**Robotic lawn mower for home gardens**

**Who and why**
- Home owners with up to 1,200 m² of lawn who want it kept short without mowing.
- We are a garden-tool brand selling through DIY chains. They reopen our prices every year, so the cost must have room to fall.

**Volume and cost**
- 20,000 a year.
- Factory cost: at most €190.

**Mowing**
- Cutting height 20 to 60 mm in five steps, set without tools.
- Blade speed 2,800 rpm.
- 18 V battery, 2 h of mowing per charge at 36 W mean power.
- Climbs 35% slopes and works through passages 0.8 m wide.
- Stays inside a pegged boundary wire. Notices rain. Code and settings can be entered on the machine.

**Size and mass**
- At most 600 mm long, 400 mm wide and 250 mm high.
- At most 9.5 kg. Owners will pick it up by whatever part of the body they grab, and it must hold together.

**Must fit our existing dock**
- The plug is 41 mm wide and 20 mm high, with one pole on each side. Its centre is 105 mm above the plate that the mower stands on.
- It gives 20.5 V at 3 A.

**Safety**
- IEC 60335-2-107.
- Notices contact from any side.
- Blades at rest within 3 s of a push on a stop control on top, or of the mower being lifted.

**Environment**
- Outdoors from spring to autumn: sun, rain, wet grass, fertiliser.
- Owners will hose it down: IP45.

# The design

## What the lawn asks for

Climbing sets the drive. At the 9.5 kg limit the mower weighs 93 N. A 35% slope pulls back with 93 × 0.33 = 31 N, and grass adds about 9 N (rolling resistance taken as 0.1). On 96 mm radius wheels, 40 N × 0.096 m / 2 = 1.9 N m per wheel.

Area sets speed and cutting width. At 0.3 m/s a 180 mm circle sweeps 0.3 × 0.18 × 3,600 = 194 m²/h. With half the day on the dock, 12 h of mowing sweeps about 2,300 m², nearly twice the lawn. A 180 mm circle also keeps the blades 90 mm inside a body 360 mm wide.

Water and contact sensing pull apart: one wants a closed box, the other a body that moves. So there are two bodies: a sealed chassis and a loose shell over it.

## Choices that shape the mower

| Choice | Taken | Rejected, and why |
|---|---|---|
| Drive | Two rear wheels, two front casters | Four driven wheels: two more 0.71 kg gearmotors take 8.2 kg to 9.6 kg, over the limit |
| Contact sensing | Whole shell floats | Fixed body with a front bumper: misses contact from side and rear |
| Cutting height | Hand dial and cam lift the cutter alone | Motorised lift: adds motor, gearing and driver to the cost for a setting changed by hand now and then |
| Blades | Three small swinging blades | Rigid bar, 180 × 30 × 2 mm: about 10 J at 2,800 rpm; one 2.5 g blade carries 0.6 J and folds back |
| Wheel motors | DC gearmotors, one H-bridge each | Brushless: dearer motors and drivers; the cost aim decides |

The axle sits far back, so the nose is the farthest point from the turning centre, at 382 mm. Turning on the spot sweeps a 764 mm circle, inside the 0.8 m passage. The battery stands behind the axle and loads the driven wheels.

## Forces against what the parts give

**Wheels.** Each gearmotor gives 2 N m rated at 30 rpm, or 0.3 m/s, and 4 N m at peak. If the whole mower (80 N) lands on one wheel, the tread's middle is 29 mm outside the gearbox face. The 12 mm shaft then sees 80 × 29 / 170 = 14 MPa. Two ball bearings in the gearbox take this load; a drop multiplies it, so the maker must state what side load they stand. A steel ring under the four M4 heads spreads their pull over the plastic plate.

**Cutter.** The 50 W brushless motor gives 0.17 N m at 2,800 rpm and drives the disc directly. Each blade pulls its shoulder screw with 0.0025 kg × 0.073 m × 293² = 16 N.

**Height dial.** The cam lifts 40 mm in 288°, a 14° ramp at 32 mm radius. At the top the head's 10 N and the lift spring's 15 N bear on it. Climbing the ramp takes 25 × 0.032 × tan(14° + 9°) = 0.34 N m. The ramp could run back with up to 0.2 N m; the sprung ball holds 0.24 N m. Leaving a notch upwards thus takes about 0.6 N m, or 18 N at the dial's edge.

## A cutter that slides through a sealed floor

The motor sits in a cup that slides in a drum of the tub and on two 6 mm rods. At the lowest cut the cup has 0.23 mm of radial play at the drum's lower end. Swelling of 0.5% would use that up, so the cup is glass-filled PBT, which takes up little water, and not nylon. A rubber wiper closes the gap. The tapered cup spreads its lip by 1.7 to 2.1 mm over the whole travel.

At the lowest cut the cup stands on the drum; above that it rests on the cam by a pin. It can rise over bumps. A shield moves with it and reaches 8 mm below the blades. Its front and rear combs have gaps of 7 to 7.6 mm. Gaps of 10 mm would stop a 12 mm finger but let in a child's (8.6 mm from three years up, by the probes of IEC 61032). Whether long grass still passes is to be tested. A toddler's finger (5.6 mm) still gets through. This hazard stays open: the gaps must shrink below 5.6 mm, or the combs stand farther from the blades. A warning to keep small children off the lawn while the mower runs also belongs on the keypad film, ahead of the display; the model doesn't have it yet.

## A shell that gives, yet carries the mower

Four rubber mounts with ball studs let the shell move 6.1 mm each way. Two magnets in the hood pass Hall sensors inside the closed chassis, so no hole is needed. The rubber sockets pull off by hand, so for lifting, shelves on skirt and bumper reach under three chassis catches with 1.8 mm of play.

When the nose leaves the ground, both casters drop 10 mm and their magnets leave two Hall switches. These two together, or the stop switch alone, set a latch that brakes all three motors without the controller.

## Materials and processes at 20,000 a year

| Pieces | Material | Process, and what it asks |
|---|---|---|
| Hood, skirt, bumper, lid, dial, stop button, wheel trim, charging port | ASA, for sun | Injection moulded, 3.6 mm main shell and lid walls, draft |
| Tub, hatch, blade shield, drive wheels | PP-GF30 | Injection moulded; slides at the tub's motor seats and charging port |
| Tread | TPE | Second shot over the wheel, keyed by a rib |
| Motor plates, caster forks, cutting disc | PA6-GF30 | Injection moulded |
| Motor cup; height cam | PBT-GF30; acetal | Injection moulded; the single ramp faces up, so the cam pulls straight out |
| Rim gasket; wiper, shell sockets | Silicone; EPDM | Pressed |
| Blades | Stainless 420 | Stamped, hardened, ground |
| Load rings, wiper retainer | Stainless 304 | Stamped |
| Charging contacts | Phosphor bronze | Stamped, formed, nickel plated |
| Caster stems and axles, blade screws, rain electrodes | Stainless 304 | Cold headed |
| Cutter hub | Aluminium 6061-T6 | Turned, drilled, tapped, anodised |
| Caster wheels | PP | Injection moulded |
| Keypad film, dial cap; display window; hatch gasket, battery pad | PET; PC; foam | Die cut; the film is printed first |
| Detent, stop and lift springs | Stainless spring wire | Coiled |
| Three circuit boards | FR4 | Soldered |

Bought: motors, battery pack, 608 bearings, seals, O-rings, rubber mounts, ball studs, inserts, magnets, switches, connectors and screws.

## Cables past a moving head

The cutter's lead is tied to a post on the cup and hangs in a loop that follows the lift. Nose cables run through two forks on the tub floor, clear of the drum. The lid's leads have loops, so it can be laid aside before unplugging. Charge lead and main switch have different plug families and can't be swapped.

## Building and opening it

1. Tub: contact inserts, wiper, guide rods, then the cutter head from above.
2. Drive units, casters, charging port, switch, boards, gasket, lift spring.
3. The lid is built up on the bench with cam, dial, stop button and display. It goes on at the lowest cut, where the pin stands in a gap of the ramp.
4. Battery and hatch, shield, disc, wheels.
5. Hood snaps on; skirt and bumper are screwed to it from below.

Blades and battery are reached from underneath. A drive motor needs its wheel, the shell and the lid off: the wheel covers its screws, the lid its plug.

## Check against the brief

- **1,200 m²:** to be tested; 2,300 m² swept a day leaves room for overlap.
- **2 h at 36 W, 18 V:** to be tested; the sum leaves no margin. Behind the charging diode, the dock's 20.5 V fills the cells to about 4.0 V each, or an estimated 80%: 0.8 × 18 V × 5 Ah / 36 W = 2.0 h. The charge that a pack takes on the dock must be measured. If it falls short, 3 Ah cells of the same size make 6 Ah and 2.4 h.
- **35% slope:** met in torque for a straight climb: about 1.6 of 2 N m at 8.2 kg, 1.9 at the 9.5 kg limit. Grip on wet grass is to be tested. There is no parking brake, so creep on a slope is too.
- **0.8 m passage:** met in size, 764 mm to turn round. Steering through it is to be tested.
- **20 to 60 mm in five steps:** met by hand, with five notches 10 mm of height apart, from 20 mm up. At 60 mm only 1 mm of upward float is left.
- **2,800 rpm:** met by the motor's rating.
- **Size:** met, about 540 × 360 × 220 mm of 600 × 400 × 250 mm.
- **Mass:** met, 8.2 of 9.5 kg.
- **Lifted by the body:** to be tested. The side catches overlap their shelves by 10 mm, so with the shell pushed fully sideways, by 6.1 mm, the weaker one keeps 3.9 mm and all three hold. With 7.5 mm of overlap and 8.8 mm of travel one side catch would lose its shelf. The line of the other two misses the centre of gravity, so the chassis could tip out and fall.
- **Dock:** met in width and height, with the port's centre at the plug's 105 mm. The plug has 0.5 mm of play to each side and about 2 mm up and down. It must also reach about 30 mm into the nose, to be tested on the dock. Contact life is to be tested.
- **Contact from any side:** not met beside the wheels. Their covers stand 178 mm from the middle, the hood there at most 168 mm, so a post can touch a wheel unnoticed. The shell must reach out past them; the 400 mm limit leaves 20 mm a side. Elsewhere to be tested; the shell moves every way, and at 0.3 m/s its 6.1 mm are used up in 20 ms.
- **Blades at rest in 3 s:** not met yet when only the tail or one side is lifted; otherwise to be tested. It takes a mean braking torque of about 0.03 N m. Lifting only the tail or one side leaves a caster loaded, so those cases depend on the tilt sensor and controller. That sensor must let the 19° of a 35% slope pass, so a raised tail can bare turning blades. The shell rising at the tail or either side must set the latch too, but not one caster alone, which drops into any hollow. The rubber mounts and catches let the shell rise 1.8 mm at most; whether that is sensed every time is to be tested, and so are false stops. Lifted by the tub or a wheel, the mower leaves its shell down, so that grip still needs an answer before release. Where the shell's lift switches sit, and at what rise they trip, has to be worked out. The model below has neither these switches nor an answer for that grip; both hold up its release.
- **Boundary wire, rain, settings:** provided by coils on the sensor board, two electrodes, and display with four keys; function to be tested.
- **IP45:** to be tested. The lid's screws stand up to 112 mm apart beside the wheels, the likeliest place for a leak.
- **Sun and fertiliser:** to be tested.
- **IEC 60335-2-107:** to be tested. The disc is open from below, and a toddler's finger still fits through the combs.
- **20,000 a year:** not shown. The processes suit it, but cycle and assembly times have to be worked out.
- **€190:** not costed, nor is room for yearly cuts shown; parts and assembly must be priced before release. The hand dial, DC gearmotors, shared motor screws and rings, and straight-pull moulds serve it. Brush life is open: 12 h a day make 360 h a month, and the gearmotor's maker must say how long the brushes last. If that is too short, brushless motors are needed.

design.py (build123d, millimetres) builds the pieces and their assembly, and ends with product, the parts list, where each made piece names the folder of its shop programs. Its other words: bodies: what moves as one, the first standing still; joins: how the copies of a body hold; joints: a tree, each at 0 in the pose drawn; holds_by: the pair that keeps a setting, or hand, or load; lifted: off the floor for this move; stops: copies that meet at the end of a range; loops: pins that close a linkage; followers: pushed along until they touch; rolls: how it runs on the floor; springs: their two ends; cables: drawn only; order: each copy with the way it comes from, and how far; show: about six seconds of the product at work; along: threaded on before the wire is fixed; flexes: a piece that bends as the hinge; bends: pressed aside as the other moves; yearly: how many are made in a year; spec: the ratings, loads, sizes and flows of such a product; drives: what moves each axis. Part 1 of 3:

FILE: design.py
"""Robotic lawn mower: two driven wheels, two casters, a floating cutter and a floating shell over a sealed chassis.

x runs along the drive axle to the mower's left, the nose points to -y, the origin lies on the ground under the axle.
"""
import functools
import math

from build123d import *


# ---- Axes
AXLE_Z = 96  # also the wheel's radius over its cleats
CUTTER_Y = -160  # dial, height cam and cutter share this axis
CUT_Z, CUT_TRAVEL, CUT_FLOAT = 20, 40, 1  # the lowest blade height, which is drawn; how far it is raised, and the float left at the top
DIAL_TURN, DIAL_STEPS = 288, 5  # from the lowest cut to the highest; detent positions
CASTER_X, CASTER_Y, CASTER_R, TRAIL = 84, -293, 31, 19
CASTER_DROP = 10  # when the mower is lifted the casters fall so far, and their magnets leave the lift sensors
BUMP_TILT = 15  # the shell's rubber mounts bend this far fore and aft; more would drive a side shelf against the step of its catch
STOP_Y, STOP_TRAVEL = -14, 3

# ---- Mouldings and their screws
DRAFT = 0.6
SPRUE_D, SPRUE_DRILL, TUB_SPRUE, LID_SPRUE = 5.5, 6, (0, -66), (0, CUTTER_Y + 24)  # tub and lid are fed in the middle, and a drill takes the sprue off
PILOT_R, BOSS_R, CLEAR_R = 1.6, 4.0, 2.2  # for the 3.9 thread-forming screws
SMALL_PILOT_R, SMALL_BOSS_R, SMALL_CLEAR_R = 1.2, 3.2, 1.65  # for the 2.9 screws of boards and switches
INSERT_HOLE, INSERT_BOSS = {4: 2.8, 5: 3.2, 6: 4}, {4: 6, 5: 6.2, 6: 7.5}  # radii for heat-set inserts, by their thread

# ---- Shell
SHELL_WALL = 3.6
SEAM_Z, TAIL_SEAM_Z, CHIN_Z, SEAM_GAP = 136, 139, 124, 0.6
NOSE_CHIN, TAIL_CHIN, CHIN_RAMP = 58, 90, 13  # half widths of the hood's two tongues
ARCH_R, ARCH_X = 110, 128
# y, height of the crown, then (x, z) of the shoulder crease, the middle of the flank and its foot
HULL = [
    (-386, 128, (88, 109), (120, 89), (150, 60)),
    (-355, 153, (88, 140), (122, 122), (155, 90)),
    (-320, 174, (89, 165), (128, 142), (162, 108)),
    (-260, 196, (90, 190), (134, 161), (168, 122)),
    (-205, 207, (91, 203), (134, 173), (168, 135)),
    (-135, 215, (92, 212), (132, 184), (166, 149)),
    (-60, 220, (92, 217), (128, 193), (160, 162)),
    (0, 222, (90, 219), (126, 197), (157, 166)),
    (50, 220, (86, 216), (121, 195), (152, 162)),
    (90, 207, (83, 201), (115, 185), (145, 150)),
    (120, 183, (78, 177), (107, 166), (135, 132)),
    (156, 122, (73, 117), (97, 109), (120, 84)),
]
# y, then the wheel fender's height at each of FENDER_X
FENDER_X = (106, 140, 174)
FENDER = [
    (-175, 160, 155, 125),
    (-130, 180, 180, 150),
    (-85, 184, 197, 172),
    (-44, 187, 211, 197),
    (0, 191, 217, 205),
    (43, 193, 211, 196),
    (79, 186, 191, 171),
    (105, 172, 163, 138),
    (125, 150, 134, 104),
    (140, 127, 107, 74),
]
# The hood's rim at the seam: x, y, and the lean of its wall in degrees; the waist ahead of each wheel leans most
RIM = [(0, -373, 8), (40, -371, 8), (70, -365, 8), (99, -354, 8), (126, -330, 10), (149, -287, 12), (157, -239, 16), (159, -189, 21), (160, -145, 22), (166, -108, 16), (168, -80, 7), (168, -40, 4), (168, 10, 4), (168, 60, 4), (166, 107, 4)]
TAIL_RIM = [(0, 147, 10), (44, 145, 10), (78, 141, 10), (103, 133, 10), (134, 121, 10)]
# The opening round the control panel: x, y of its edge, then x, y, z of the top of its bevel
OPENING = [(0, -218, 0, -260, 196), (26, -216, 32, -258, 196), (47, -207, 62, -246, 197), (56, -185, 76, -212, 203), (59, -125, 79, -130, 213), (59, -60, 79, -60, 218), (58, -8, 78, 2, 220), (51, 24, 69, 46, 218), (28, 34, 38, 57, 218), (0, 35, 0, 59, 218)]
OPENING_Z, OPENING_RISE, OPENING_LIP = 197, 0.028, 4.5  # its edge over the axle, and its rise per mm towards the tail
BADGE, BADGE_Y = (103, 31, 6, 0.5), -306.5  # the seat of the badge on the nose: width, length, corner, depth
# The skirt, ring by ring from its lower edge: x, y, z
SKIRT_Z = 44
SKIRT_FOOT = [(0, -382), (44, -379), (78, -371), (106, -360), (135, -337), (165, -288), (177, -243), (180, -195), (180, -152), (173, -112), (169, -80)]
SKIRT_LIP_Z, SKIRT_LIP = 55, (4, 4, 4, 4, 4, 4, 4, 4, 3.5, 0.8, 0.4)  # the lip's height, and how far it stands out at each point
SKIRT_BELT = [(0, -376, 111), (41, -373.5, 111), (72, -367, 111), (101, -356, 111), (129, -333, 111), (156, -288, 111), (167, -241, 115), (170, -191, 120), (171, -148, 119), (169, -110, 121), (167.5, -80, 124)]
WINDOW = [(31, 83), (37, 100), (31, 121)]  # the charging window: x, z
# The rear bumper's ledge: x, y, z; and its lower edge: x, z
LEDGE = [(0, 152, 90), (45, 150, 90), (80, 146, 90), (106, 139, 91), (137, 126, 102), (167, 110, 117)]
LEDGE_OUT = 3
BUMPER_EDGE = [(102, 70), (175, 112)]
GRILLE = (94, 98, 119, 1.2, 8)  # the bumper's sunk lattice: half width, lower and upper edge, depth, bays
# Screws that draw skirt and bumper up to the hood: x, y, z of the joint, and the way to the wall
SKIRT_SCREWS = [(50, -354, CHIN_Z, -90), (143, -228, SEAM_Z, 0), (147, -130, SEAM_Z, 0)]
BUMPER_SCREWS = [(70, 133, CHIN_Z, 90), (131, 106, TAIL_SEAM_Z, 65)]
TAB = 3
# Shelves of skirt and bumper that reach under the chassis's catches, so that the mower can be carried by its shell
SIDE_SHELF, TAIL_SHELF = (139.5, -162, SEAM_Z, 0), (0, 127, CHIN_Z, 90)
CATCH_W, CATCH_PLAY, SIDE_CATCH_X, TAIL_CATCH_Y = 28, 1.8, 143.5, 132
POSTS, MOUNT_R, MOUNT_H, MOUNT_STUD, MOUNT_INSERT = [(92, -200), (92, 55)], 10, 25, 10, 12.7  # M6 rubber mounts under the shell
STUD_BALL_Z, STUD_BALL_R = 11, 5  # ball studs with the head of DIN 71803 C10
SHELL_SOCKET_R, SHELL_SOCKET_Z = 7.4, (-4.5, 7.2)  # from the ball's centre
BUMP = (MOUNT_H / 2 + STUD_BALL_Z) * math.sin(math.radians(BUMP_TILT))
MAGNET_X, MAGNET_Z, MAGNET_R, MAGNET_H, MAGNET_BOSS_R = 25, 153, 7.5, 5, 9.6

# ---- Chassis
TUB_W, TUB_FRONT, TUB_REAR, TUB_CORNER, TUB_WALL, TUB_DRAFT = 240, -322, 112, 45, 4, 1.5
TUB_L, TUB_Y = TUB_REAR - TUB_FRONT, (TUB_REAR + TUB_FRONT) / 2
RIM_Z, FLANGE, FLANGE_T = 132, 7, 6
FLOOR_Z, KEEL_Z, STEP_Y = 84, 64, (-58, -42)  # underside over the cutter, and under motors and battery
FLOOR_RIBS = (-236, -74)
CORD, GROOVE_W, GROOVE_D, GROOVE_OUT = 3.5, 4.5, 2.7, 2  # the rim gasket
EAR_OUT = 10.5
LID_SCREWS = [(TUB_W / 2 + EAR_OUT, y) for y in (-262, -192, -104, -56, 56)] + [(50, TUB_FRONT - EAR_OUT), (45, TUB_REAR + EAR_OUT)]
SEAT_X, SEAT_SCREWS = 129, (62, 34)  # the motor plate's seat, and its screws' pitch along y and z
BATTERY, BATTERY_Y, BATTERY_Z, POCKET_TOP = (102, 44, 79), 58, 57, 139.4  # two rows of five upright 18650 cells, with the contacts above them
TERMINAL_Y, TERMINAL, POCKET_WALL = 45, (20, 7, 7), 3.2  # off the pocket's middle, so that the pack goes in one way only
TERMINAL_PLUG, TERMINAL_TAB = (20, 9, 9), (0.8, 4.8, 6.5)
HATCH, HATCH_SCREWS = (146, 86, 3.2), [(66, -20), (-66, -20), (66, 20), (-66, 20), (0, -37), (0, 37)]
HATCH_WELL, HATCH_RIB = (104, 46, 5), 2  # the hatch is dished for the pack's foot: length, width, corner; and the height of the ribs in it
SWITCH_AT, SWITCH_PANEL = (92, 52), 2.2
LOOM_X, LOOM_Y, LOOM_Z = -96, (-236, -140), 106  # two forks keep the nose's cables off the cutter head
GUARD_X, GUARD_FRONT, GUARD_Z, GUARD_RAMP = (101, 112), -250, 34, 28  # ribs that keep hands from the cutter's sides
PORT_Y, PORT_Z, PORT, PORT_WALL, PORT_SCREW_Y = -328, 105, (66, 30, 32), 2.5, 8.7  # the charging port: back face, height, size
PORT_THROAT = (42, 22)  # width and depth of the ribs that centre the dock's plug, which is 41 wide and 20 high
CONTACT_T, CONTACT_W, CONTACT_BEND_R, CONTACT_START = 0.35, 12, 1.5, 4
CONTACT_LEGS, CONTACT_BENDS = (17.3, 16, 6), (98, -63)
CONTACT_X, CONTACT_INSERT, CONTACT_FLANGE, LUG_T, LUG_DROP, LUG_L = 9, 14, 0.65, 0.8, 7, 8  # a brass insert leads each pole through the tub's wall, to a cable lug on its flange
BOARD_T = 1.6
MAIN_BOARD, MAIN_AT = (150, 100), (0, -50, 122)
MAIN_HOLES = [(68, -43), (-68, -43), (68, 18), (-68, 18), (0, 27), (0, -43)]
SENSOR_BOARD, SENSOR_AT, SENSOR_HOLES = (184, 28), (0, -287, 128), [(56, 0), (-56, 0)]
DISPLAY_BOARD, DISPLAY_AT, DISPLAY_HOLES = (84, 62), (0, -78, 165.7), [(36, -26), (-36, -26), (36, 26), (-36, 26)]

# ---- Lid and controls
LID_WALL, DECK_Z, CONSOLE_Z, PANEL_Z = 3.6, 150, 184, 180.5
POST_BALL_Z = DECK_Z + MOUNT_H + STUD_BALL_Z
CONSOLE, CONSOLE_Y = (142, 286, 30), -86
PANEL_W, PANEL_REAR, CONSOLE_SEAM_Y = 96, -46, 13
SCALE_R, SCALE_Z = 42, PANEL_Z + 0.8  # the raised disc under the dial
FILM, FILM_Y, FILM_T = (84, 62), -84, 0.125  # thin enough for a finger to press the keys through it
DISPLAY_Y, PANE, KEY_Y, KEY_PITCH, KEY_R = -91, (72, 26, 1), -65, 18, 7
DIAL_R, DIAL_Z, DIAL_TOP, DIAL_FLUTES, DIAL_SEAT_Z = 33, SCALE_Z + 1, 203, 40, 186
CAP_R, CAP_T, POINTER = 26, 0.5, [(0, -22), (9, -8), (-9, -8)]
DETENT_R, DETENT_FLOOR, DETENT_TOWER_R, NOTCH_APEX, NOTCH_ANGLE, BALL_R = 22, 176, 4.6, 190.6, 100, 2.5
BALL_Z = NOTCH_APEX - BALL_R / math.sin(math.radians(NOTCH_ANGLE / 2))
DETENT_SPRING = dict(wire=0.7, outer=4.8, active_coils=7, free_length=12.7, fitted_length=9.7)
# The stop button, ring by ring: z, then x, y of its front, middle and rear corner
STOP = [(187, (39, -41), (36, -12), (33, 13)), (208, (23, -40.3), (29, -9), (30, 10)), (221, (18, -39.8), (22, -9), (25, 6))]
STOP_CROWN, STOP_SLOTS, STOP_SLOT_PITCH, STOP_WALL = (-22, 218.5, 130), 12, 5.2, 2.4  # crown: y, z, radius
STOP_GRIP, STOP_GRIP_PITCH = [(16, -36), (21, -9), (22, 3)], 3  # the grooved field on its top
STOP_GUIDE_Z, STOP_SEAT_Z, STOP_SWITCH_Z, STOP_SWITCH_X = (165, 201), 213, 156, 19
STOP_PIN, STOP_BUSH = dict(d=6, length=40, thread=9.5, head_d=10, head=4.5), (6, 10, 6)  # an ISO 7379 shoulder screw in two bushes
STOP_BOSS_Z, STOP_LEDGE_Z = STOP_GUIDE_Z[0] + STOP_PIN["length"], STOP_GUIDE_Z[1] - STOP_BUSH[2] - 3.5
STOP_SPRING = dict(wire=1, outer=15.2, active_coils=3, free_length=19, fitted_length=STOP_SEAT_Z - STOP_GUIDE_Z[1])
RAIN_X, RAIN_Y = 4.5, 26
VENT_AT = (-95, -100)

# ---- Cutter and height unit
CUP_R, CUP_WALL, CUP_DRAFT, CUP_Z, CUP_FLANGE_Z, MOTOR_Z, MOTOR_L = 45, 2.8, 0.55, 42, 117, 53, 62
DRUM_R, DRUM_TOP, WIPER_R, WIPER_H, WIPER_LIP_R, WIPER_LIP_Z = 45.35, CUP_FLANGE_Z, 50.5, 6, 43, 1.2  # at the lowest cut the cup stands on the drum
RETAINER_R, RETAINER_T, RETAINER_SCREW_R = (47.5, 63.5), 1, 58.5
ROD_X, ROD_Z, SLEEVE_H = 56, 89, 20  # the guide rods end just under the lid, which keeps them in
LEAD_R, LEAD_ANGLE, LEAD_POST = 40, 75, 8  # the cutter's lead rises between cam and cup, and leans over the rim here
PIN_Z, PIN_R = 123, 2.5
CAM_R, RAMP_R, CAM_Z, CAM_TOP, CAM_WALL = 29.5, 35, 114, 173.7, 2.4
RAMP_START, RAMP_RUN_OUT = 6, 14  # degrees; at the lowest cut the pin stands in the ramp's gap, so the lid goes on and off with cam and dial fitted
CAM_RISE = CUT_TRAVEL / DIAL_TURN  # mm per degree
STEM_R, SPIGOT_R, SPIGOT_FLAT, SPIGOT_TOP = 10, 5.3, 4, 194
LIFT_SPRING = dict(wire=1.6, outer=43.4, active_coils=3, free_length=74, fitted_length=round(CAM_TOP - CAM_WALL - MOTOR_Z - MOTOR_L, 1))  # presses the head down through the wiper
MOTOR_SCREW_R, LOAD_RING = 17.5, (13.3, 22, 2)  # of all three motors; the steel ring under their screws' heads: radii, thickness
SHIELD_SCREW_R, SHIELD_R, SHIELD_TOP, SHIELD_WALL = 35, (94, 97), CUP_Z - 3.5, 2.6
SHIELD_BAND_Z, SHIELD_FOOT_Z, SHIELD_SIDE = SHIELD_TOP - 7, CUT_Z - 8, 52  # the rim's lower edge; that of the combs and side skirts; the skirts' angle
COMB_TEETH, COMB_PITCH, COMB_R, SKIDS, SKID_L = 17, 10, (101, 104), 5, 38  # radii of a tooth's foot and top; the middle teeth in front are skids
HUB_Z, HUB_FLANGE, HUB_BOSS, HUB_PILOT, HUB_SCREW_R, SET_SCREW_Z = 29, (19, 7), (10, 14), (6, 2.5), 14.5, 39.5  # radius, height
DISC_R, DISC_Z, DISC_T, BLADE_PIVOT_R = 76, CUT_Z + 1, 3, 64
BLADE_W, BLADE_T, BLADE_HEEL, BLADE_HOLE, BLADE_BEVEL, CUT_R = 18, 0.6, 9, 6.3, 20, 90
BLADE_TIP = round(math.sqrt(CUT_R ** 2 - (BLADE_W / 2) ** 2) - BLADE_PIVOT_R, 1)
BLADE_SCREW = dict(head_r=5, head=2.4, shoulder_r=3, shoulder=1.4, neck_r=1.5, neck=1.5, thread=6.4, socket=2.5)

# ---- Drive wheels; z runs outward from the hub's inner face
WHEEL_X, WHEEL_W, WEB_Z, RIM_R, RIM_BORE, TREAD_R = 140, 34.5, (14.8, 18.3), 84, 80.4, 87.5
CLEATS, TREAD_SPLIT, CLEAT_CHAMFER = 24, 15, 4.5
CATCH_Z, CATCH_ANGLE, SHUT_OFF = 30, 12, 3  # five catches hold the insert
SPOKES, SPOKE_ANGLE, COVER_R, COVER_FLOOR, COVER_FACE = 5, 11, 81.6, (27, 29), 38
INSERT_BEAD_Z = 29.2
HOOK_R, HOOK_T, HOOK_Z, HOOK_ANGLE = 77.3, 1.5, COVER_FLOOR[0] - 2.3, 7  # the cover's five hooks; a screwdriver frees them through the wheel's windows
PAD = [(28, 16), (31, 31), (62, 21), (63.5, 11.5)]  # a green pad, along and across the spoke beside it
SHAFT_R, SHAFT_FLATS, GEARBOX_R = 6, 10, 21
PLATE = (76, 56, 4)

# ---- Casters
BEARING_Z, CASTER_TUBE_Z = (FLOOR_Z, FLOOR_Z + 16), 114  # the stem slides in two 608 bearings
FORK_HALF, FORK_GAP, FORK_BORE_R, CROWN_Z = 15.5, 12, 4, (66, 70)
FORK_SLOT = [(FORK_GAP + 0.7, 0), (FORK_GAP - 0.3, CROWN_Z[0] - 2), (FORK_GAP - 2.3, CROWN_Z[0])]
CASTER_STEM = dict(r=3.98, head_r=6.5, head=2.4, groove_r=3.5, groove=0.95, at=BEARING_Z[1] + 7 + CASTER_DROP - CROWN_Z[0], tip=3, pocket=(3.05, 1.5), knurl=(4.03, 16.5))
LIFT_MAGNET_Z = CROWN_Z[0] + CASTER_STEM["at"] + CASTER_STEM["groove"] + CASTER_STEM["tip"] - CASTER_STEM["pocket"][1]
CASTER_AXLE = dict(r=2.98, head_r=5, head=2, groove_r=2.5, groove=0.75, at=2 * FORK_HALF + 0.3, tip=2.5)
ELECTRODE = dict(r=1.5, head_r=3, head=1.2, length=12)

# ---- Sockets on the boards: kind, x, y; and each kind's body, to JST's and Molex's sizes
SOCKET_SIZES = {"VH2": (7.9, 8.5, 11), "VH3": (11.8, 8.5, 11), "XH2": (7.4, 5.8, 7), "XH6": (17.4, 5.8, 7), "XH8": (22.4, 5.8, 7), "MF8": (15.7, 7.4, 10), "MJ2": (11, 5.4, 12.8)}
VH_PITCH, VH_ROW, VH_HOLE = 3.96, 0.55, 1.7
MAIN_SOCKETS = {"battery": ("VH3", -16, 42), "switch": ("VH2", 15, 42), "charge": ("MJ2", -17.5, 22), "left": ("XH6", 45, 43), "right": ("XH6", -45, 43),
                "cutter": ("MF8", 50, -41), "sensor": ("XH8", -48, -43), "display": ("XH6", -22, -43), "stop": ("XH2", -22, 12)}
SENSOR_SOCKET, DISPLAY_SOCKET, RAIN_SOCKET = ("XH8", -12, 7), ("XH6", -18, 24), ("XH2", 18, 24)


# ---- Sketches and features that many pieces share

def tan(degrees):
    return math.tan(math.radians(degrees))


def polar(radius, degrees):
    return radius * math.cos(math.radians(degrees)), radius * math.sin(math.radians(degrees))


def paired(points):
    """Each point, and its twin on the other side."""
    return [(side * p[0], *p[1:]) for p in points for side in (1, -1)]


def corners(width, length, y=0):
    return paired([(width / 2, y - length / 2), (width / 2, y + length / 2)])


def outline(points, z=0):
    return Face(Wire.make_polygon([(*p, z) for p in points]))


def profile(*points):
    """A half section (radius, z), to be revolved about z."""
    return Face(Wire.make_polygon([(r, 0, z) for r, z in points]))


def rounded(width, length, radius, z=0, at=(0, 0)):
    face = Face.make_rect(width, length, Plane((*at, z)))
    return face.fillet_2d(radius, face.vertices())


def peg(radius, z0, z1, draft=DRAFT):
    """A boss or a cored hole: radius at z0, narrowing towards z1."""
    return Solid.revolve(profile((0, z0), (radius, z0), (radius - abs(z1 - z0) * tan(draft), z1), (0, z1)), 360, Axis.Z)


def pilot(radius, z0, z1):
    """The cored hole for a thread-forming screw, with a lead-in at z0."""
    lead = math.copysign(0.5, z1 - z0)
    return Solid.revolve(profile((0, z0), (radius + 0.5, z0), (radius, z0 + lead), (radius - abs(z1 - z0) * tan(DRAFT), z1), (0, z1)), 360, Axis.Z)


def slab(width, length, radius, z0, z1, draft=DRAFT, at=(0, 0)):
    """A rounded block: its size at z0, narrowing towards z1."""
    less = abs(z1 - z0) * tan(draft)
    return Solid.make_loft([rounded(width, length, radius, z0, at).outer_wire(), rounded(width - 2 * less, length - 2 * less, max(radius - less, 0.3), z1, at).outer_wire()], ruled=True)


def rib(x0, x1, thick, z0, z1, tip=None, draft=DRAFT):
    """A rib along x that stands on z0; its top runs from x0 to tip, if that is given."""
    less = abs(z1 - z0) * tan(draft)
    box = lambda a, b, half, z: Wire.make_polygon([(a, -half, z), (b, -half, z), (b, half, z), (a, half, z)])
    return Solid.make_loft([box(x0, x1, thick / 2, z0), box(x0 + less, x1 - less if tip is None else tip, thick / 2 - less, z1)], ruled=True)


def across(points, y0, y1):
    """A prism along y whose outline (x, z) is the same on both sides."""
    return Solid.extrude(Face(Wire.make_polygon([(x, y0, z) for x, z in points] + [(-x, y0, z) for x, z in points[::-1]])), (0, y1 - y0, 0))


def along_x(points, half):
    """A prism of outline (y, z) that reaches half to each side."""
    return Solid.extrude(Face(Wire.make_polygon([(-half, y, z) for y, z in points])), (2 * half, 0, 0))


def flatted(radius, flats, z0, z1, draft=0.0):
    """A round with flats at the given x."""
    body = peg(radius, z0, z1, draft)
    lean = abs(z1 - z0) * tan(draft)
    return body.cut(*(Solid.extrude(Face(Wire.make_polygon([(x, -20, z0), (x - math.copysign(lean, x), -20, z1), (4 * x, -20, z1), (4 * x, -20, z0)])), (0, 40, 0)) for x in flats))


def sprue_dimple(at, z, way):
    """What the drill's point leaves where the sprue stood."""
    return Pos(*at) * Solid.revolve(profile((0, z), (SPRUE_DRILL / 2, z), (0, z + way * SPRUE_DRILL / 2 / tan(59))), 360, Axis.Z)


def screw_seal_seat(z, way):
    """The pocket for a 4 x 1 O-ring round a motor's screw."""
    return peg(3.15, z, z + 0.8 * way, 2)


def placed(shape, places):
    return [shape.moved(p if isinstance(p, Location) else Pos(*p)) for p in places]


OUTWARD = [Rot(0, 90, 0) * Rot(0, 0, 90), Rot(0, 0, 180) * Rot(0, 90, 0) * Rot(0, 0, 90)]  # z along the axle, to the left and to the right; y up
SEATS = [Pos(side * SEAT_X, 0, AXLE_Z) * turn for side, turn in zip((1, -1), OUTWARD)]
NOSE = Pos(0, PORT_Y, PORT_Z) * Rot(90, 0, 0)  # z forward, y up
CUTTER = Pos(0, CUTTER_Y)
FLIP = Rot(180, 0, 0)


# ---- Sculpted surfaces

def faired(xs, values, count):
    """count values at even steps on the natural cubic spline through values at xs."""
    steps = [b - a for a, b in zip(xs, xs[1:])]
    slopes = [(b - a) / h for a, b, h in zip(values, values[1:], steps)]
    bends = [0.0] * len(xs)
    for _ in range(40):
        for i in range(1, len(xs) - 1):
            bends[i] = (6 * (slopes[i] - slopes[i - 1]) - steps[i - 1] * bends[i - 1] - steps[i] * bends[i + 1]) / (2 * (steps[i - 1] + steps[i]))
    out = []
    for k in range(count):
        x = xs[0] + (xs[-1] - xs[0]) * k / (count - 1)
        i = max(j for j in range(len(steps)) if xs[j] <= x + 1e-9)
        t = (x - xs[i]) / steps[i]
        out.append((1 - t) * values[i] + t * values[i + 1] - steps[i] ** 2 * t * (1 - t) * ((2 - t) * bends[i] + (1 + t) * bends[i + 1]) / 6)
    return out


def sculpt(ys, sections, wall, count):
    """A solid lofted along y under sections of parabolas, each (x, z) of its start, middle and end, from -x to +x; wall takes that much off its top."""
    columns = [zip(faired(ys, [s[k][0] for s in sections], count), faired(ys, ys, count), faired(ys, [s[k][1] for s in sections], count)) for k in range(len(sections[0]))]
    grid = [[Vector(*p) for p in row] for row in zip(*columns)]
    wires = []
    for i, row in enumerate(grid):
        normals = [[] for _ in row]
        for k in range(0, len(row) - 1, 2):
            a, m, b = row[k:k + 3]
            for j, way in enumerate((m * 4 - a * 3 - b, b - a, b * 3 + a - m * 4)):
                normals[k + j].append(Vector(-way.Z, 0, way.X).normalized())
        points = []
        for k, (p, ns) in enumerate(zip(row, normals)):
            run = grid[min(i + 1, count - 1)][k] - grid[max(i - 1, 0)][k]
            mitre = (ns[0] + ns[-1]) / (1 + ns[0].dot(ns[-1]))
            points.append(p - mitre * wall * math.hypot(1, mitre.normalized().dot(run) / run.Y))
        arcs = [Edge.make_bezier(a, m * 2 - (a + b) / 2, b) for a, m, b in zip(points[::2], points[1::2], points[2::2])]
        base = [points[-1], Vector(points[-1].X, row[0].Y, 20 + wall), Vector(points[0].X, row[0].Y, 20 + wall), points[0]]
        wires.append(Wire([*arcs, *(Edge.make_line(a, b) for a, b in zip(base, base[1:]))]))
    return Solid.make_loft(wires)


def both_sides(half):
    """The points of a half outline that starts on the centre line, with their mirror images before them."""
    return [Vector(-p[0], *p[1:]) for p in half[:0:-1]] + [Vector(*p) for p in half]


def pace(half):
    """Spline parameters for an outline, by its chords; rings that are lofted together share them."""
    points = both_sides([p[:2] for p in half])
    return [sum((b - a).length for a, b in zip(points[:k], points[1:k + 1])) for k in range(len(points))]


def inset(half, depths):
    """A half outline (x, y, z) moved towards the middle of the mower."""
    out = []
    for k, (p, depth) in enumerate(zip(half, depths if isinstance(depths, (list, tuple)) else [depths] * len(half))):
        a, b = half[max(k - 1, 0)], half[min(k + 1, len(half) - 1)]
        way = (Vector(p[:2]) - Vector(a[:2])).normalized() if k else Vector()
        way += (Vector(b[:2]) - Vector(p[:2])).normalized() if b is not p else Vector()
        way = (Vector(1, 0) if p[0] == 0 else way).normalized()
        normal = Vector(-way.Y, way.X)
        normal *= math.copysign(1, normal.dot(Vector(0, -100) - Vector(p[:2])))
        out.append((p[0] + normal.X * depth, p[1] + normal.Y * depth, *p[2:]))
    return out


def bow(half, master):
    """An open ring through both sides of a half outline, closed by its chord."""
    points = both_sides(half)
    return Wire([Edge.make_spline(points, parameters=pace(master)), Edge.make_line(points[-1], points[0])])


def loop(half, master):
    """A smooth closed ring through both sides of a half outline that ends on the centre line."""
    return Wire([Edge.make_spline(both_sides(half)[:-1], periodic=True, parameters=pace(master))])


def rim_at(rim, z, seam, wall=0.0):
    """The hood's leaning wall at height z."""
    return inset([(x, y, z) for x, y, _ in rim], [(z - seam) * math.tan(math.radians(lean)) + wall / math.cos(math.radians(lean)) for _, _, lean in rim])


def hull(wall):
    flip = lambda p: (-p[0], p[1])
    return sculpt([r[0] for r in HULL], [[flip(foot), flip(flank), flip(crease), (0, crown), crease, flank, foot] for _, crown, crease, flank, foot in HULL], wall, 31)


def rim_wall(wall):
    rings = []
    for z in (112 - wall, 222 + wall):
        front, tail = rim_at(RIM, z, SEAM_Z, wall), rim_at(TAIL_RIM + RIM[-1:], z, TAIL_SEAM_Z, wall)
        front[-1] = tail[-1] = (front[-1][0], tail[-1][1], z)
        rings.append(Wire([Edge.make_spline(both_sides(front), parameters=pace(RIM)), Edge.make_spline(both_sides(tail), parameters=pace(TAIL_RIM + RIM[-1:]))]))
    return Solid.make_loft(rings, ruled=True)


def opening_edge(drop=0.0, out=0.0):
    return [(x, y, OPENING_Z + OPENING_RISE * y - drop) for x, y in inset([p[:2] for p in OPENING], -out)]


def bevel(wall):
    """The funnel round the panel; with wall, its underside and the lip that hangs from it."""
    drop = wall * 1.15
    top = [tuple(Vector(a) + (Vector(b[2:]) - Vector(a)) * 1.45 - Vector(0, 0, drop)) for a, b in zip(opening_edge(), OPENING)]
    foot = [opening_edge(OPENING_LIP, 2.4), opening_edge(drop - 1, 2.6)] if wall else [opening_edge(OPENING_LIP + 3, -0.5), opening_edge()]
    return Solid.make_loft([loop(ring, OPENING) for ring in (*foot, top, [(x, y, 250) for x, y, _ in inset(top, -2)])], ruled=True)


@functools.cache
def hood_body(wall):
    """The solid that the hood covers: hull and fenders, trimmed by the rim's wall, less the funnel."""
    fender = sculpt([r[0] for r in FENDER], [list(zip(FENDER_X, r[1:])) for r in FENDER], wall, 22)
    return (hull(wall).fuse(fender, fender.mirror(Plane.YZ)) & rim_wall(wall)).cut(bevel(wall)).solid()


def arches():
    return [Solid.revolve(profile((0, 0), (ARCH_R - 20, 0), (ARCH_R, 10), (ARCH_R, 200), (0, 200)), 360, Axis.Z).moved(Pos(side * (ARCH_X - 10), 0, AXLE_Z) * Rot(0, side * 90, 0) * Rot(0, 0, 90 - side * 90)) for side in (1, -1)]


@functools.cache
def under_seam(gap=0.0):
    """All that lies below the hood's edge, but for the wheel arches."""
    notch = lambda half, z: [(half + gap / 2, CHIN_Z - gap), (half + gap / 2 + CHIN_RAMP * (z + 4 - CHIN_Z) / (z - CHIN_Z), z + 4 - gap)]
    side = [(-500, -50), (-500, SEAM_Z - gap), (-20, SEAM_Z - gap), (20, TAIL_SEAM_Z - gap), (300, TAIL_SEAM_Z - gap), (300, -50)]
    ramp = lambda y, way: along_x([(y, CHIN_Z - 5), (y - 20 * way, 160), (y + 200 * way, 160), (y + 200 * way, CHIN_Z - 5)], 200)
    return along_x(side, 300).cut(across(notch(NOSE_CHIN, SEAM_Z), -510, -200) & ramp(-335, -1), across(notch(TAIL_CHIN, TAIL_SEAM_Z), 0, 310) & ramp(118, 1)).solid()


@functools.cache
def skirt_body(wall):
    at = lambda z: [(x, y, z) for x, y in SKIRT_FOOT]
    lip = inset(at(SKIRT_LIP_Z), 0.3)
    top = rim_at(RIM[:9] + [(166, -108, 10), (166, -80, 5)], SEAM_Z + 3 + wall, SEAM_Z, -0.4)
    rings = [inset(at(SKIRT_Z - 2 - wall), -0.05 - wall / 40), lip, inset(at(SKIRT_LIP_Z + 5), [d + 0.3 for d in SKIRT_LIP]), SKIRT_BELT, top]
    rings = [[(x, y, z - wall * 0.35 * (0 < k < 3)) for x, y, z in inset(ring, wall)] for k, ring in enumerate(rings)]
    rings = [[*ring[:-1], (ring[-1][0], -80 + wall, ring[-1][2])] for ring in rings]
    return Solid.make_loft([bow(ring, SKIRT_FOOT) for ring in rings], ruled=True)


@functools.cache
def bumper_body(wall):
    master = TAIL_RIM + RIM[-1:]
    ledge = [(x, y, z - LEDGE_OUT) for x, y, z in inset(LEDGE, -LEDGE_OUT)]
    rings = [[(x, y, 60 - wall) for x, y, _ in inset(ledge, -1.2)], ledge, LEDGE, rim_at(master, TAIL_SEAM_Z + 3 + wall, TAIL_SEAM_Z, -0.4)]
    wires = []
    for k, ring in enumerate(rings):
        ring = [(x, y, z - wall * 0.35 * (0 < k < 3)) for x, y, z in inset(ring, wall)]
        side = (RIM[-1][0] + 2.4 - 0.8 * k - wall, 70 + 5 * k - wall, ring[-1][2])
        ring[-1] = (side[0], ring[-1][1] - 0.4 * wall, ring[-1][2])
        corners = [ring[-1], side, (-side[0], *side[1:]), (-ring[-1][0], *ring[-1][1:])]
        wires.append(Wire([Edge.make_spline(both_sides(ring), parameters=pace(master)), *(Edge.make_line(a, b) for a, b in zip(corners, corners[1:]))]))
    return Solid.make_loft(wires, ruled=True)


# ---- Shell

def tab_places(screws):
    return [Pos(side * x, y, z) * Rot(0, 0, way if side > 0 else 180 - way) for x, y, z, way in screws for side in ((1, -1) if x else (1,))]


def screw_tab():
    """A shelf on two gussets; its screw, if it has one, stands at the origin and the wall lies towards +x."""
    with BuildPart() as tab:
        add(slab(36, 15, 3, -SEAM_GAP, -SEAM_GAP - TAB, 2, (12, 0)))
        with Locations((20, 5.8), (20, -5.8)), Locations(Rot(0, 0, 180)):
            add(rib(-10, 22, 2, -SEAM_GAP - 1, -24, tip=-4))
    return tab.part


def tab_pads(screws):
    """The pads on which the hood's bosses stand, so that the seam stays open; and the screws' holes."""
    return placed(peg(BOSS_R + 0.6, -SEAM_GAP - 1, 0, 3), tab_places(screws)), placed(peg(CLEAR_R + 0.2, -SEAM_GAP - TAB - 1, 1, 1), tab_places(screws))


@functools.cache
def hood_room():
    """The hood's inside, with the bosses for screws, sockets and magnets left standing."""
    with BuildPart() as bosses:
        with Locations(*paired([s[:3] for s in SKIRT_SCREWS + BUMPER_SCREWS])):
            add(peg(BOSS_R + 0.2, 44, -2).cut(peg(PILOT_R + 0.03, -3, 45)))
        with Locations(*paired([(x, y, POST_BALL_Z) for x, y in POSTS])):
            low, high = SHELL_SOCKET_Z
            add(peg(SHELL_SOCKET_R + 2.5, 40, low))
            add([peg(SHELL_SOCKET_R, low, high, 0), peg(SHELL_SOCKET_R - 0.9, high, 41)], mode=Mode.SUBTRACT)
        with Locations(*paired([(MAGNET_X, SENSOR_AT[1], MAGNET_Z)])):
            add(peg(MAGNET_BOSS_R + 46 * tan(DRAFT), 46, 0))
            with PolarLocations(0, 4):  # gussets: these bosses end the shell's travel
                add(rib(MAGNET_R + 1, 36, 2.4, 45, 9, tip=MAGNET_BOSS_R + 1))
            add([peg(MAGNET_R + 0.1, 0, MAGNET_H), peg(MAGNET_R - 0.4, 0, 47)], mode=Mode.SUBTRACT)
    return hood_body(SHELL_WALL).cut(*bosses.solids())


def make_hood():
    with BuildPart() as hood:
        add(hood_body(0), clean=False)
        add(slab(*BADGE[:3], 195, 165, 1, (0, BADGE_Y)).cut(hull(BADGE[3])), clean=False, mode=Mode.SUBTRACT)
        add(hood_room(), clean=False, mode=Mode.SUBTRACT)
        add([under_seam(), *arches()], clean=False, mode=Mode.SUBTRACT)
    return hood.part


def window():
    """The opening for the dock's charging plug."""
    rings = [Face(Wire.make_polygon([(x + side * out, y, z + out * (z - WINDOW[1][1]) / 20) for side in (1, -1) for x, z in [(side * x, z) for x, z in WINDOW[::side]]])) for y, out in ((-390, 0.6), (-364, -0.3))]
    return Solid.make_loft([r.fillet_2d(4, r.vertices()).outer_wire() for r in rings], ruled=True)


def make_skirt():
    pads, holes = tab_pads(SKIRT_SCREWS)
    with BuildPart() as skirt:
        add(skirt_body(0))
        add(skirt_body(SHELL_WALL).cut(*placed(screw_tab(), tab_places([*SKIRT_SCREWS, SIDE_SHELF]))), clean=False, mode=Mode.SUBTRACT)
        add(under_seam(SEAM_GAP), clean=False, mode=Mode.INTERSECT)
        add(pads, clean=False)
        add([*arches(), window(), across([(300, 0), (300, SKIRT_Z)], -400, 0), *holes], mode=Mode.SUBTRACT)
    return skirt.part


def over_bumper_edge():
    return across([*BUMPER_EDGE, (BUMPER_EDGE[-1][0] + 60, BUMPER_EDGE[-1][1] + 10), (BUMPER_EDGE[-1][0] + 60, 220)], 0, 250)


def make_rear_bumper():
    half, low, high, depth, bays = GRILLE
    pitch = 2 * half / bays
    pads, holes = tab_pads(BUMPER_SCREWS)
    bay = lambda x, foot, apex: Plane.XZ.offset(-170) * outline([(x - pitch / 2 + 2.5, foot), (x + pitch / 2 - 2.5, foot), (x + 0.8, apex), (x - 0.8, apex)])
    lattice = [bay((k + 0.5) * pitch - half, low, high - 1) for k in range(bays)] + [bay(k * pitch - half, high, low + 1) for k in range(1, bays)]
    with BuildPart() as bumper:
        add(bumper_body(0))
        add(Compound([Solid.extrude(face, (0, -45, 0)) for face in lattice]).cut(bumper_body(depth)), clean=False, mode=Mode.SUBTRACT)
        add(bumper_body(SHELL_WALL).cut(*placed(screw_tab(), tab_places([*BUMPER_SCREWS, TAIL_SHELF]))), clean=False, mode=Mode.SUBTRACT)
        add(under_seam(SEAM_GAP) & over_bumper_edge(), clean=False, mode=Mode.INTERSECT)
        add(pads, clean=False)
        add([*arches(), *holes], mode=Mode.SUBTRACT)
    return bumper.part


def make_shell_socket():
    """A rubber cup that snaps over a ball stud; two barbs, drawn unsqueezed, hold it in the hood. The ball's centre is the origin."""
    low, high = SHELL_SOCKET_Z
    with BuildPart() as cup:
        barbs = [(SHELL_SOCKET_R + out, z + up) for z in (-2.5, 1.5) for out, up in ((0.1, -0.4), (0.5, 0), (0.1, 2))]
        revolve(profile((0, -3), (4.1, -3), (5.8, low), (SHELL_SOCKET_R + 0.1, low), *barbs, (SHELL_SOCKET_R + 0.1, high - 1), (SHELL_SOCKET_R - 0.5, high), (0, high)), Axis.Z)
        Sphere(STUD_BALL_R + 0.05, mode=Mode.SUBTRACT)
    return cup.part


# ---- Chassis

def tub_plan(out, z0, z1, draft):
    return slab(TUB_W + 2 * out, TUB_L + 2 * out, TUB_CORNER + out, z0, z1, draft, (0, TUB_Y))


def tub_form(wall):
    """The tub's outside, or with wall its room."""
    lean = wall * tan(26)
    with BuildPart() as form:
        extrude(rounded(TUB_W - 2 * wall, TUB_L - 2 * wall, TUB_CORNER - wall, RIM_Z, (0, TUB_Y)), RIM_Z - KEEL_Z - wall, dir=(0, 0, -1), taper=TUB_DRAFT)
        add(along_x([(-400, FLOOR_Z + wall), (STEP_Y[0] + lean, FLOOR_Z + wall), (STEP_Y[1] + lean, KEEL_Z + wall), (STEP_Y[1] + lean, 0), (-400, 0)], 200), mode=Mode.SUBTRACT)
        under = [f for f in form.faces() if f.normal_at().Z < -0.3]
        fillet([e for f in under for e in f.edges() if sum(e in g.edges() for g in under) == 1], 6 - wall)
    return form.part


def on_board(at, points):
    return [(at[0] + x, at[1] + y) for x, y in points]


def ears():
    """The places of the lid's screws; x points at the tub's wall."""
    return [Pos(x, y) * Rot(0, 0, (180 if x > 0 else 0) if abs(x) > TUB_W / 2 else math.copysign(90, -y)) for x, y in paired(LID_SCREWS)]


def make_tub():
    """The sealed lower chassis."""
    floor, keel = FLOOR_Z + TUB_WALL, KEEL_Z + TUB_WALL
    pocket = [size + 0.6 + 2 * (POCKET_TOP - KEEL_Z) * tan(DRAFT) for size in BATTERY[:2]]
    towers = [(x, y, FLOOR_Z if y < STEP_Y[0] else KEEL_Z, at[2]) for at, holes in ((MAIN_AT, MAIN_HOLES), (SENSOR_AT, SENSOR_HOLES)) for x, y in on_board(at, holes)]
    with BuildPart() as tub:
        add(tub_form(0))
        # Rim with the gasket's groove and the ears for the lid's screws
        add(tub_plan(FLANGE, RIM_Z, RIM_Z - FLANGE_T, 1.5))
        with Locations(*ears()):
            add([peg(BOSS_R + 0.4, RIM_Z, RIM_Z - 14), rib(-BOSS_R - 0.6, EAR_OUT + 2, 2.4, RIM_Z, RIM_Z - 13)])
        # The catch over the bumper's shelf
        add(slab(CATCH_W + 2, 16, 3, RIM_Z, RIM_Z - 3.5, 1.5, (0, TAIL_CATCH_Y - 8)))
        with GridLocations(10, 0, 3, 1), Locations(Rot(0, 0, 90)):
            add(rib(TUB_REAR - 2, TAIL_CATCH_Y - 0.5, 2.4, RIM_Z - 1, TAIL_SHELF[2] - SEAM_GAP + CATCH_PLAY))
        # Seats of the motor plates and of the charging port
        with Locations(*SEATS):
            add(peg(GEARBOX_R + 4.6, -12, 0))
            with GridLocations(*SEAT_SCREWS, 2, 2):
                add(peg(BOSS_R + 0.4, -12, 0))
        with Locations(NOSE):
            with GridLocations(2 * CONTACT_X, 0, 2, 1):
                add(peg(INSERT_BOSS[4] + 0.1, -9, 0))
            with GridLocations(0, 2 * PORT_SCREW_Y, 1, 2):
                add(peg(SMALL_BOSS_R + 0.2, -9, 0))
        add(tub_form(TUB_WALL), mode=Mode.SUBTRACT)
        # Drum that guides the motor cup, with the wiper's seat, its ribs and the guide rods' bosses
        with Locations(CUTTER):
            add([peg(DRUM_R + 3.5, FLOOR_Z, DRUM_TOP), peg(WIPER_R + 2.8, FLOOR_Z, FLOOR_Z + WIPER_H + 2.8)])
            with PolarLocations(0, 6):
                add(rib(DRUM_R + 1, 84, 2.4, floor - 1, DRUM_TOP - 4, tip=DRUM_R + 7))
            with GridLocations(2 * ROD_X, 0, 2, 1):
                add(peg(5.7, floor - 1, DRUM_TOP))
            with PolarLocations(RETAINER_SCREW_R, 6, 30):
                add(peg(SMALL_BOSS_R, floor - 1, FLOOR_Z + 11.3))
        # Caster sockets, battery pocket, hatch bosses, board towers, floor ribs and cable forks
        with Locations(*paired([(CASTER_X, CASTER_Y)])):
            add(peg(14.3, floor - 1, CASTER_TUBE_Z))
            with PolarLocations(0, 4, 45):
                add(rib(12, 23, 2.4, floor - 1, BEARING_Z[1] + 5, tip=14.5))
        add(slab(pocket[0] + 2 * POCKET_WALL, pocket[1] + 2 * POCKET_WALL, 4 + POCKET_WALL, KEEL_Z, POCKET_TOP + POCKET_WALL, DRAFT, (0, BATTERY_Y)))
        with Locations(*on_board((0, BATTERY_Y), HATCH_SCREWS)):
            add(peg(BOSS_R + 0.2, keel - 1, KEEL_Z + 13.5))
        for x, y, foot, top in towers:
            with Locations((x, y)):
                add([peg(7.2, foot, top - 9, 1), peg(SMALL_BOSS_R + 0.2, top - 10, top)])
        with Locations(*[(0, y) for y in FLOOR_RIBS]):
            add(rib(-TUB_W / 2 + 3, TUB_W / 2 - 3, 2.4, floor - 1, floor + 9))
        with Locations(*[(LOOM_X, y) for y in LOOM_Y]):
            add(rib(-7, 7, 3, floor - 1, LOOM_Z + 14).cut(rib(-2.25, 2.25, 6, LOOM_Z + 14, LOOM_Z)))
        with Locations(*[Pos(x, 0) * Rot(0, 0, 90) for x in (-90, -45, 45, 90)]):
            add(rib(-38, 26, 2.4, keel - 1, AXLE_Z - GEARBOX_R - 1))
        with Locations(*[Pos(side * x, 0) * Rot(0, 0, -90) for x in GUARD_X for side in (1, -1)]):
            add(rib(-STEP_Y[0] + 2, -GUARD_FRONT, 2.8, FLOOR_Z + 1, GUARD_Z, tip=-GUARD_FRONT - GUARD_RAMP))
        # Openings
        add(sprue_dimple(TUB_SPRUE, FLOOR_Z, 1), mode=Mode.SUBTRACT)
        add(tub_plan(GROOVE_OUT + GROOVE_W / 2, RIM_Z, RIM_Z - GROOVE_D, 1.5).cut(tub_plan(GROOVE_OUT - GROOVE_W / 2, RIM_Z, RIM_Z - GROOVE_D, -1.5)), mode=Mode.SUBTRACT)
        with Locations(*paired(LID_SCREWS)):
            add(pilot(PILOT_R, RIM_Z, RIM_Z - 11.5), mode=Mode.SUBTRACT)
        with Locations(*SEATS):
            add(peg(GEARBOX_R + 0.4, 0, -16), mode=Mode.SUBTRACT)
            with GridLocations(*SEAT_SCREWS, 2, 2):
                add(pilot(PILOT_R, 0, -10.2), mode=Mode.SUBTRACT)
        with Locations(NOSE):
            with GridLocations(0, 2 * PORT_SCREW_Y, 1, 2):
                add(pilot(SMALL_PILOT_R, 0, -8), mode=Mode.SUBTRACT)
            with GridLocations(2 * CONTACT_X, 0, 2, 1):
                add(peg(INSERT_HOLE[4], 0, -CONTACT_INSERT, 0), mode=Mode.SUBTRACT)
        with Locations(CUTTER):
            add([peg(DRUM_R + 0.3, DRUM_TOP, FLOOR_Z + WIPER_H), peg(WIPER_R + 0.1, FLOOR_Z, FLOOR_Z + WIPER_H)], mode=Mode.SUBTRACT)  # the bore guides at its lower end
            with GridLocations(2 * ROD_X, 0, 2, 1):
                add([peg(2.97, DRUM_TOP, ROD_Z, 0), peg(3.5, DRUM_TOP, DRUM_TOP - 0.6, 45)], mode=Mode.SUBTRACT)
            with PolarLocations(RETAINER_SCREW_R, 6, 30):
                add(pilot(SMALL_PILOT_R, FLOOR_Z, FLOOR_Z + 9.3), mode=Mode.SUBTRACT)
        with Locations(*paired([(CASTER_X, CASTER_Y)])):
            low, high = BEARING_Z[0], BEARING_Z[1] + 7  # seats for 608 bearings, 22 x 7; the fork presses the lower on to its shoulder, the clip the upper
            add(Solid.revolve(profile((0, low), (11.5, low), (10.98, low + 0.5), (10.98, low + 7), (10, low + 7), (9.95, high - 7), (10.98, high - 7), (10.98, high - 0.5), (11.3, high), (11.45, CASTER_TUBE_Z), (0, CASTER_TUBE_Z)), 360, Axis.Z), mode=Mode.SUBTRACT)
        add(slab(*pocket, 4, KEEL_Z, POCKET_TOP, DRAFT, (0, BATTERY_Y)), mode=Mode.SUBTRACT)
        add(slab(TERMINAL[0] + 0.4, TERMINAL[1] + 0.4, 0.4, POCKET_TOP, POCKET_TOP + POCKET_WALL, DRAFT, (0, TERMINAL_Y)), mode=Mode.SUBTRACT)
        with Locations(*on_board((0, BATTERY_Y), HATCH_SCREWS)):
            add(pilot(PILOT_R, KEEL_Z, KEEL_Z + 11), mode=Mode.SUBTRACT)
        for x, y, foot, top in towers:
            with Locations((x, y)):
                add([peg(4.7, foot, top - 11.5, 1), pilot(SMALL_PILOT_R, top, top - 9)], mode=Mode.SUBTRACT)
        add([slab(13.1, 19.4, 0.4, KEEL_Z, keel, DRAFT, SWITCH_AT), slab(20, 27, 2, keel, KEEL_Z + SWITCH_PANEL, 5, SWITCH_AT)], mode=Mode.SUBTRACT)  # cut-out for a 19 x 13 rocker switch
    return tub.part


def make_rim_gasket():
    """A round cord, drawn unsqueezed in its groove."""
    path = rounded(TUB_W + 2 * GROOVE_OUT, TUB_L + 2 * GROOVE_OUT, TUB_CORNER + GROOVE_OUT).outer_wire()
    with BuildPart() as gasket:
        with BuildSketch(Plane(path @ 0, z_dir=path % 0)):
            Circle(CORD / 2)
        sweep(path=path)
    return gasket.part


def lid_form(wall):
    """Deck and console with the sunk panel, which drains over its front edge; with wall, the room under them."""
    width, length, corner = CONSOLE
    with BuildPart() as form:
        add(tub_plan(-2.4 - wall, RIM_Z + LID_WALL, DECK_Z - wall, 15))
        add(slab(width - 2 * wall, length - 2 * wall, corner - wall, DECK_Z - wall, CONSOLE_Z - wall, 5, (0, CONSOLE_Y)))
        add(slab(PANEL_W + wall, 220 + wall, 14 + wall / 2, CONSOLE_Z - wall, PANEL_Z - wall, 45, (0, PANEL_REAR - 110)), mode=Mode.SUBTRACT)
    return form.part


def side_catch():
    """A plate on a step and two gussets, over the skirt's shelf; x runs outward from the mower's middle."""
    edge, low = TUB_W / 2 + FLANGE, SIDE_SHELF[2] - SEAM_GAP + CATCH_PLAY
    with BuildPart() as catch:
        loft([Face.make_rect(3.2, CATCH_W, Plane((edge - 1.6 + out, 0, z))) for z, out in ((RIM_Z, 0), (low, 0.15))], ruled=True)
        add(rib(edge - 3.05, SIDE_CATCH_X, CATCH_W, low, low + LID_WALL, draft=1))
        with GridLocations(0, CATCH_W - 8, 1, 2):
            add([rib(edge - 15, edge - 1, 2.4, RIM_Z + 1, low + 2), rib(edge - 17, SIDE_CATCH_X - 1, 2.2, low + 1, DECK_Z - 0.5, tip=edge - 12)])
    return catch.part

def make_lid():
    under_panel, under_console = PANEL_Z - LID_WALL, CONSOLE_Z - LID_WALL
    guide_low, guide_top = STOP_GUIDE_Z
    with BuildPart() as lid:
        add([tub_plan(FLANGE, RIM_Z, RIM_Z + LID_WALL, 1.5), lid_form(0)])
        with Locations(*ears()):  # each on two gussets, against the gasket's push
            add(slab(16, 16, 4, RIM_Z, RIM_Z + LID_WALL, DRAFT, (7 - BOSS_R, 0)))
            with Locations(*[Pos(0, y) * Rot(0, 0, 180) for y in (6, -6)]):
                add(rib(-20, 3, 2.2, RIM_Z + 1, RIM_Z + 13, tip=-13))
        with Locations((0, SIDE_SHELF[1])), PolarLocations(0, 2):
            add(side_catch())
        add(tub_plan(-TUB_WALL - 0.3, RIM_Z, RIM_Z - 4, 5))  # the lip that enters the tub
        add([lid_form(LID_WALL), tub_plan(-2.4 - LID_WALL + 0.2, RIM_Z - 4, RIM_Z + LID_WALL, 1.6)], mode=Mode.SUBTRACT)
        with Locations(CUTTER):
            add(peg(SCALE_R + 0.3, PANEL_Z - 1, SCALE_Z, 10))
            # Bearing of the height cam, and the tower of the dial's detent
            add([peg(14, PANEL_Z - 1, DIAL_SEAT_Z), peg(14, under_panel + 1, CAM_TOP + 0.3)])
            with Locations((0, -DETENT_R)):
                add([peg(DETENT_TOWER_R + 0.05, PANEL_Z - 1, BALL_Z + 0.4), peg(DETENT_TOWER_R, under_panel + 1, DETENT_FLOOR - 2)])
        # Chimney, guide ribs and switch bosses under the stop button
        with Locations((0, STOP_Y)):
            add([peg(7.9, CONSOLE_Z - 1, guide_top), peg(7.7, under_console + 1, guide_low), rib(-STOP_SWITCH_X, STOP_SWITCH_X, 2.2, under_console + 1, guide_low + 2)])
            with GridLocations(2 * STOP_SWITCH_X, 0, 2, 1):
                add(peg(SMALL_BOSS_R + 0.2, under_console + 1, STOP_SWITCH_Z))
        with Locations(*[Pos(x, STOP[0][1][1] + 4.4) * Rot(0, 0, 90) for x in (-20, 20)]):
            add(rib(0, 9, 2, CONSOLE_Z - 1, CONSOLE_Z + 11))
        # Bosses of the display board, rain electrodes and shell mounts, and the drained rings that end the shell's travel each way
        with Locations(*on_board(DISPLAY_AT, DISPLAY_HOLES)):
            add(peg(SMALL_BOSS_R, under_panel + 1, DISPLAY_AT[2] + BOARD_T))
        with Locations(*paired([(RAIN_X, RAIN_Y)])):
            add(peg(3.4, under_console + 1, under_console - 4))
        with Locations(*paired(POSTS)):
            add(peg(INSERT_BOSS[6], DECK_Z - 1, DECK_Z - MOUNT_INSERT - 4))
        with Locations(*paired([(MAGNET_X, SENSOR_AT[1])])):
            room = MAGNET_BOSS_R + BUMP + 0.05
            add(peg(room + 2.8, DECK_Z - 1, DECK_Z + 8).cut(peg(room, DECK_Z + 8, DECK_Z - 1), Rot(0, 0, 45) * rib(-25, 25, 3, DECK_Z + 8, DECK_Z - 1)))
        # Holes and recesses
        add(sprue_dimple(LID_SPRUE, SCALE_Z, -1), mode=Mode.SUBTRACT)
        with Locations(*paired(LID_SCREWS)):
            add(peg(CLEAR_R + 0.2, RIM_Z + LID_WALL, RIM_Z), mode=Mode.SUBTRACT)
        with Locations(CUTTER):
            add([peg(STEM_R + 0.25, CAM_TOP, DIAL_SEAT_Z), peg(STEM_R + 1.65, CAM_TOP, CAM_TOP + 2.7, 0)], mode=Mode.SUBTRACT)  # with the seat of a 20 x 2 O-ring
            add(peg(STEM_R + 2.15, CAM_TOP, CAM_TOP + 2, 20), mode=Mode.SUBTRACT)  # the ring's lead-in
            with PolarLocations(0, 2 * DIAL_STEPS - 1, -90, DIAL_TURN, endpoint=True):
                add(rib(DIAL_R + 1.5, DIAL_R + 6, 2, SCALE_Z, SCALE_Z - 0.5, draft=10), mode=Mode.SUBTRACT)  # ticks, 5 mm of height apart
            with Locations((0, -DETENT_R)):
                add(peg(BALL_R + 0.2, BALL_Z + 0.4, DETENT_FLOOR), mode=Mode.SUBTRACT)
        with Locations((0, STOP_Y)):
            seat, low, high = STOP_BUSH[1] / 2 - 0.02, guide_low + STOP_BUSH[2], guide_top - STOP_BUSH[2]  # under the upper bush lies a 6 x 1.5 O-ring
            bore = profile((0, guide_low), (seat + 0.4, guide_low), (seat, guide_low + 0.4), (seat, low), (4.5, low), (4.25, STOP_LEDGE_Z), (3.3, STOP_LEDGE_Z), (3.3, high - 2), (4.25, high - 2), (4.25, high),
                           (seat, high), (seat, guide_top - 0.4), (seat + 0.4, guide_top), (0, guide_top))
            add(Solid.revolve(bore, 360, Axis.Z), mode=Mode.SUBTRACT)
            with GridLocations(2 * STOP_SWITCH_X, 0, 2, 1):
                add(pilot(SMALL_PILOT_R, STOP_SWITCH_Z, under_console - 3), mode=Mode.SUBTRACT)
        # The seam behind the stop button, and the groove round the keypad
        add(Pos(0, CONSOLE_SEAM_Y) * rib(-CONSOLE[0] / 2, CONSOLE[0] / 2, 1.2, CONSOLE_Z, CONSOLE_Z - 0.5, draft=10), mode=Mode.SUBTRACT)
        add(slab(FILM[0] + 3.2, FILM[1] + 3.2, 9.6, PANEL_Z, PANEL_Z - 0.5, 10, (0, FILM_Y)).cut(slab(FILM[0] + 0.8, FILM[1] + 0.8, 8.4, PANEL_Z, PANEL_Z - 0.5, -10, (0, FILM_Y))), mode=Mode.SUBTRACT)
        with Locations(*on_board(DISPLAY_AT, DISPLAY_HOLES)):
            add(pilot(SMALL_PILOT_R, DISPLAY_AT[2] + BOARD_T, under_panel - 0.3), mode=Mode.SUBTRACT)
        add([slab(PANE[0] + 0.6, PANE[1] + 0.6, 3, PANEL_Z, PANEL_Z - PANE[2], 3, (0, DISPLAY_Y)), slab(54, 21, 1.5, PANEL_Z, under_panel, 2, (0, DISPLAY_Y))], mode=Mode.SUBTRACT)
        with Locations((0, KEY_Y)), GridLocations(KEY_PITCH, 0, 4, 1):
            add(peg(KEY_R, PANEL_Z, under_panel, 2), mode=Mode.SUBTRACT)
        with Locations(*paired([(RAIN_X, RAIN_Y)])):
            add([peg(ELECTRODE["r"] + 0.08, CONSOLE_Z, under_console - 4, 0), peg(ELECTRODE["r"] + 0.4, CONSOLE_Z, CONSOLE_Z - 0.5, 45)], mode=Mode.SUBTRACT)
        with Locations(*paired(POSTS)):
            add(peg(INSERT_HOLE[6], DECK_Z, DECK_Z - MOUNT_INSERT - 1, 0), mode=Mode.SUBTRACT)
        with Locations(VENT_AT):
            add(peg(2, DECK_Z, DECK_Z - LID_WALL), mode=Mode.SUBTRACT)
    return lid.part


def make_keypad_film():
    with BuildPart() as film:
        with BuildSketch():
            RectangleRounded(*FILM, 8)
            with Locations((0, DISPLAY_Y - FILM_Y)):
                RectangleRounded(PANE[0] - 5, PANE[1] - 5, 3.5, mode=Mode.SUBTRACT)
        extrude(amount=FILM_T)
    return film.part


def make_display_window():
    with BuildPart() as pane:
        extrude(rounded(*PANE[:2], 3), PANE[2])
    return pane.part


HATCH_SEAL = (BATTERY[0] + 19, BATTERY[1] + 19, 6, 2)  # outside, width, thickness
PAD_SIZE, PAD_Y = (60, 16, 5), BATTERY_Y + 4


def make_battery_hatch():
    """z = 0 is the face that meets the tub."""
    length, width, band, thick = HATCH_SEAL
    wall, floor = HATCH[2], BATTERY_Z - HATCH_RIB - KEEL_Z
    with BuildPart() as hatch:
        add(slab(*HATCH[:2], 8, 0, -HATCH[2], 1))
        add(slab(HATCH_WELL[0] + 2 * wall, HATCH_WELL[1] + 2 * wall, HATCH_WELL[2] + wall, 0, floor - wall, 1))
        fillet(hatch.edges().group_by(Axis.Z)[0], wall + 1)
        add(slab(*HATCH_WELL, 0, floor, 1), mode=Mode.SUBTRACT)
        fillet(hatch.edges().filter_by_position(Axis.Z, floor - 0.1, floor + 0.1), 1)
        add(slab(length + 1, width + 1, 8, 0, -0.68 * thick, 3).cut(slab(length - 2 * band - 1, width - 2 * band - 1, 2.5, 0, -thick, -3)), mode=Mode.SUBTRACT)
        with GridLocations(0, 15, 1, 3):
            add(rib(-48, 48, 2, floor - 1, floor + HATCH_RIB))  # the battery stands on these
        with Locations(*HATCH_SCREWS):
            add(peg(CLEAR_R + 0.1, 0, -HATCH[2]), mode=Mode.SUBTRACT)
    return hatch.part


def make_hatch_gasket():
    length, width, band, thick = HATCH_SEAL
    with BuildPart() as gasket:
        with BuildSketch():
            RectangleRounded(length, width, 7.5)
            RectangleRounded(length - 2 * band, width - 2 * band, 3, mode=Mode.SUBTRACT)
        extrude(amount=thick)
    return gasket.part


def make_battery_pad():
    with BuildPart() as pad:
        extrude(rounded(*PAD_SIZE[:2], 3), PAD_SIZE[2])
    return pad.part
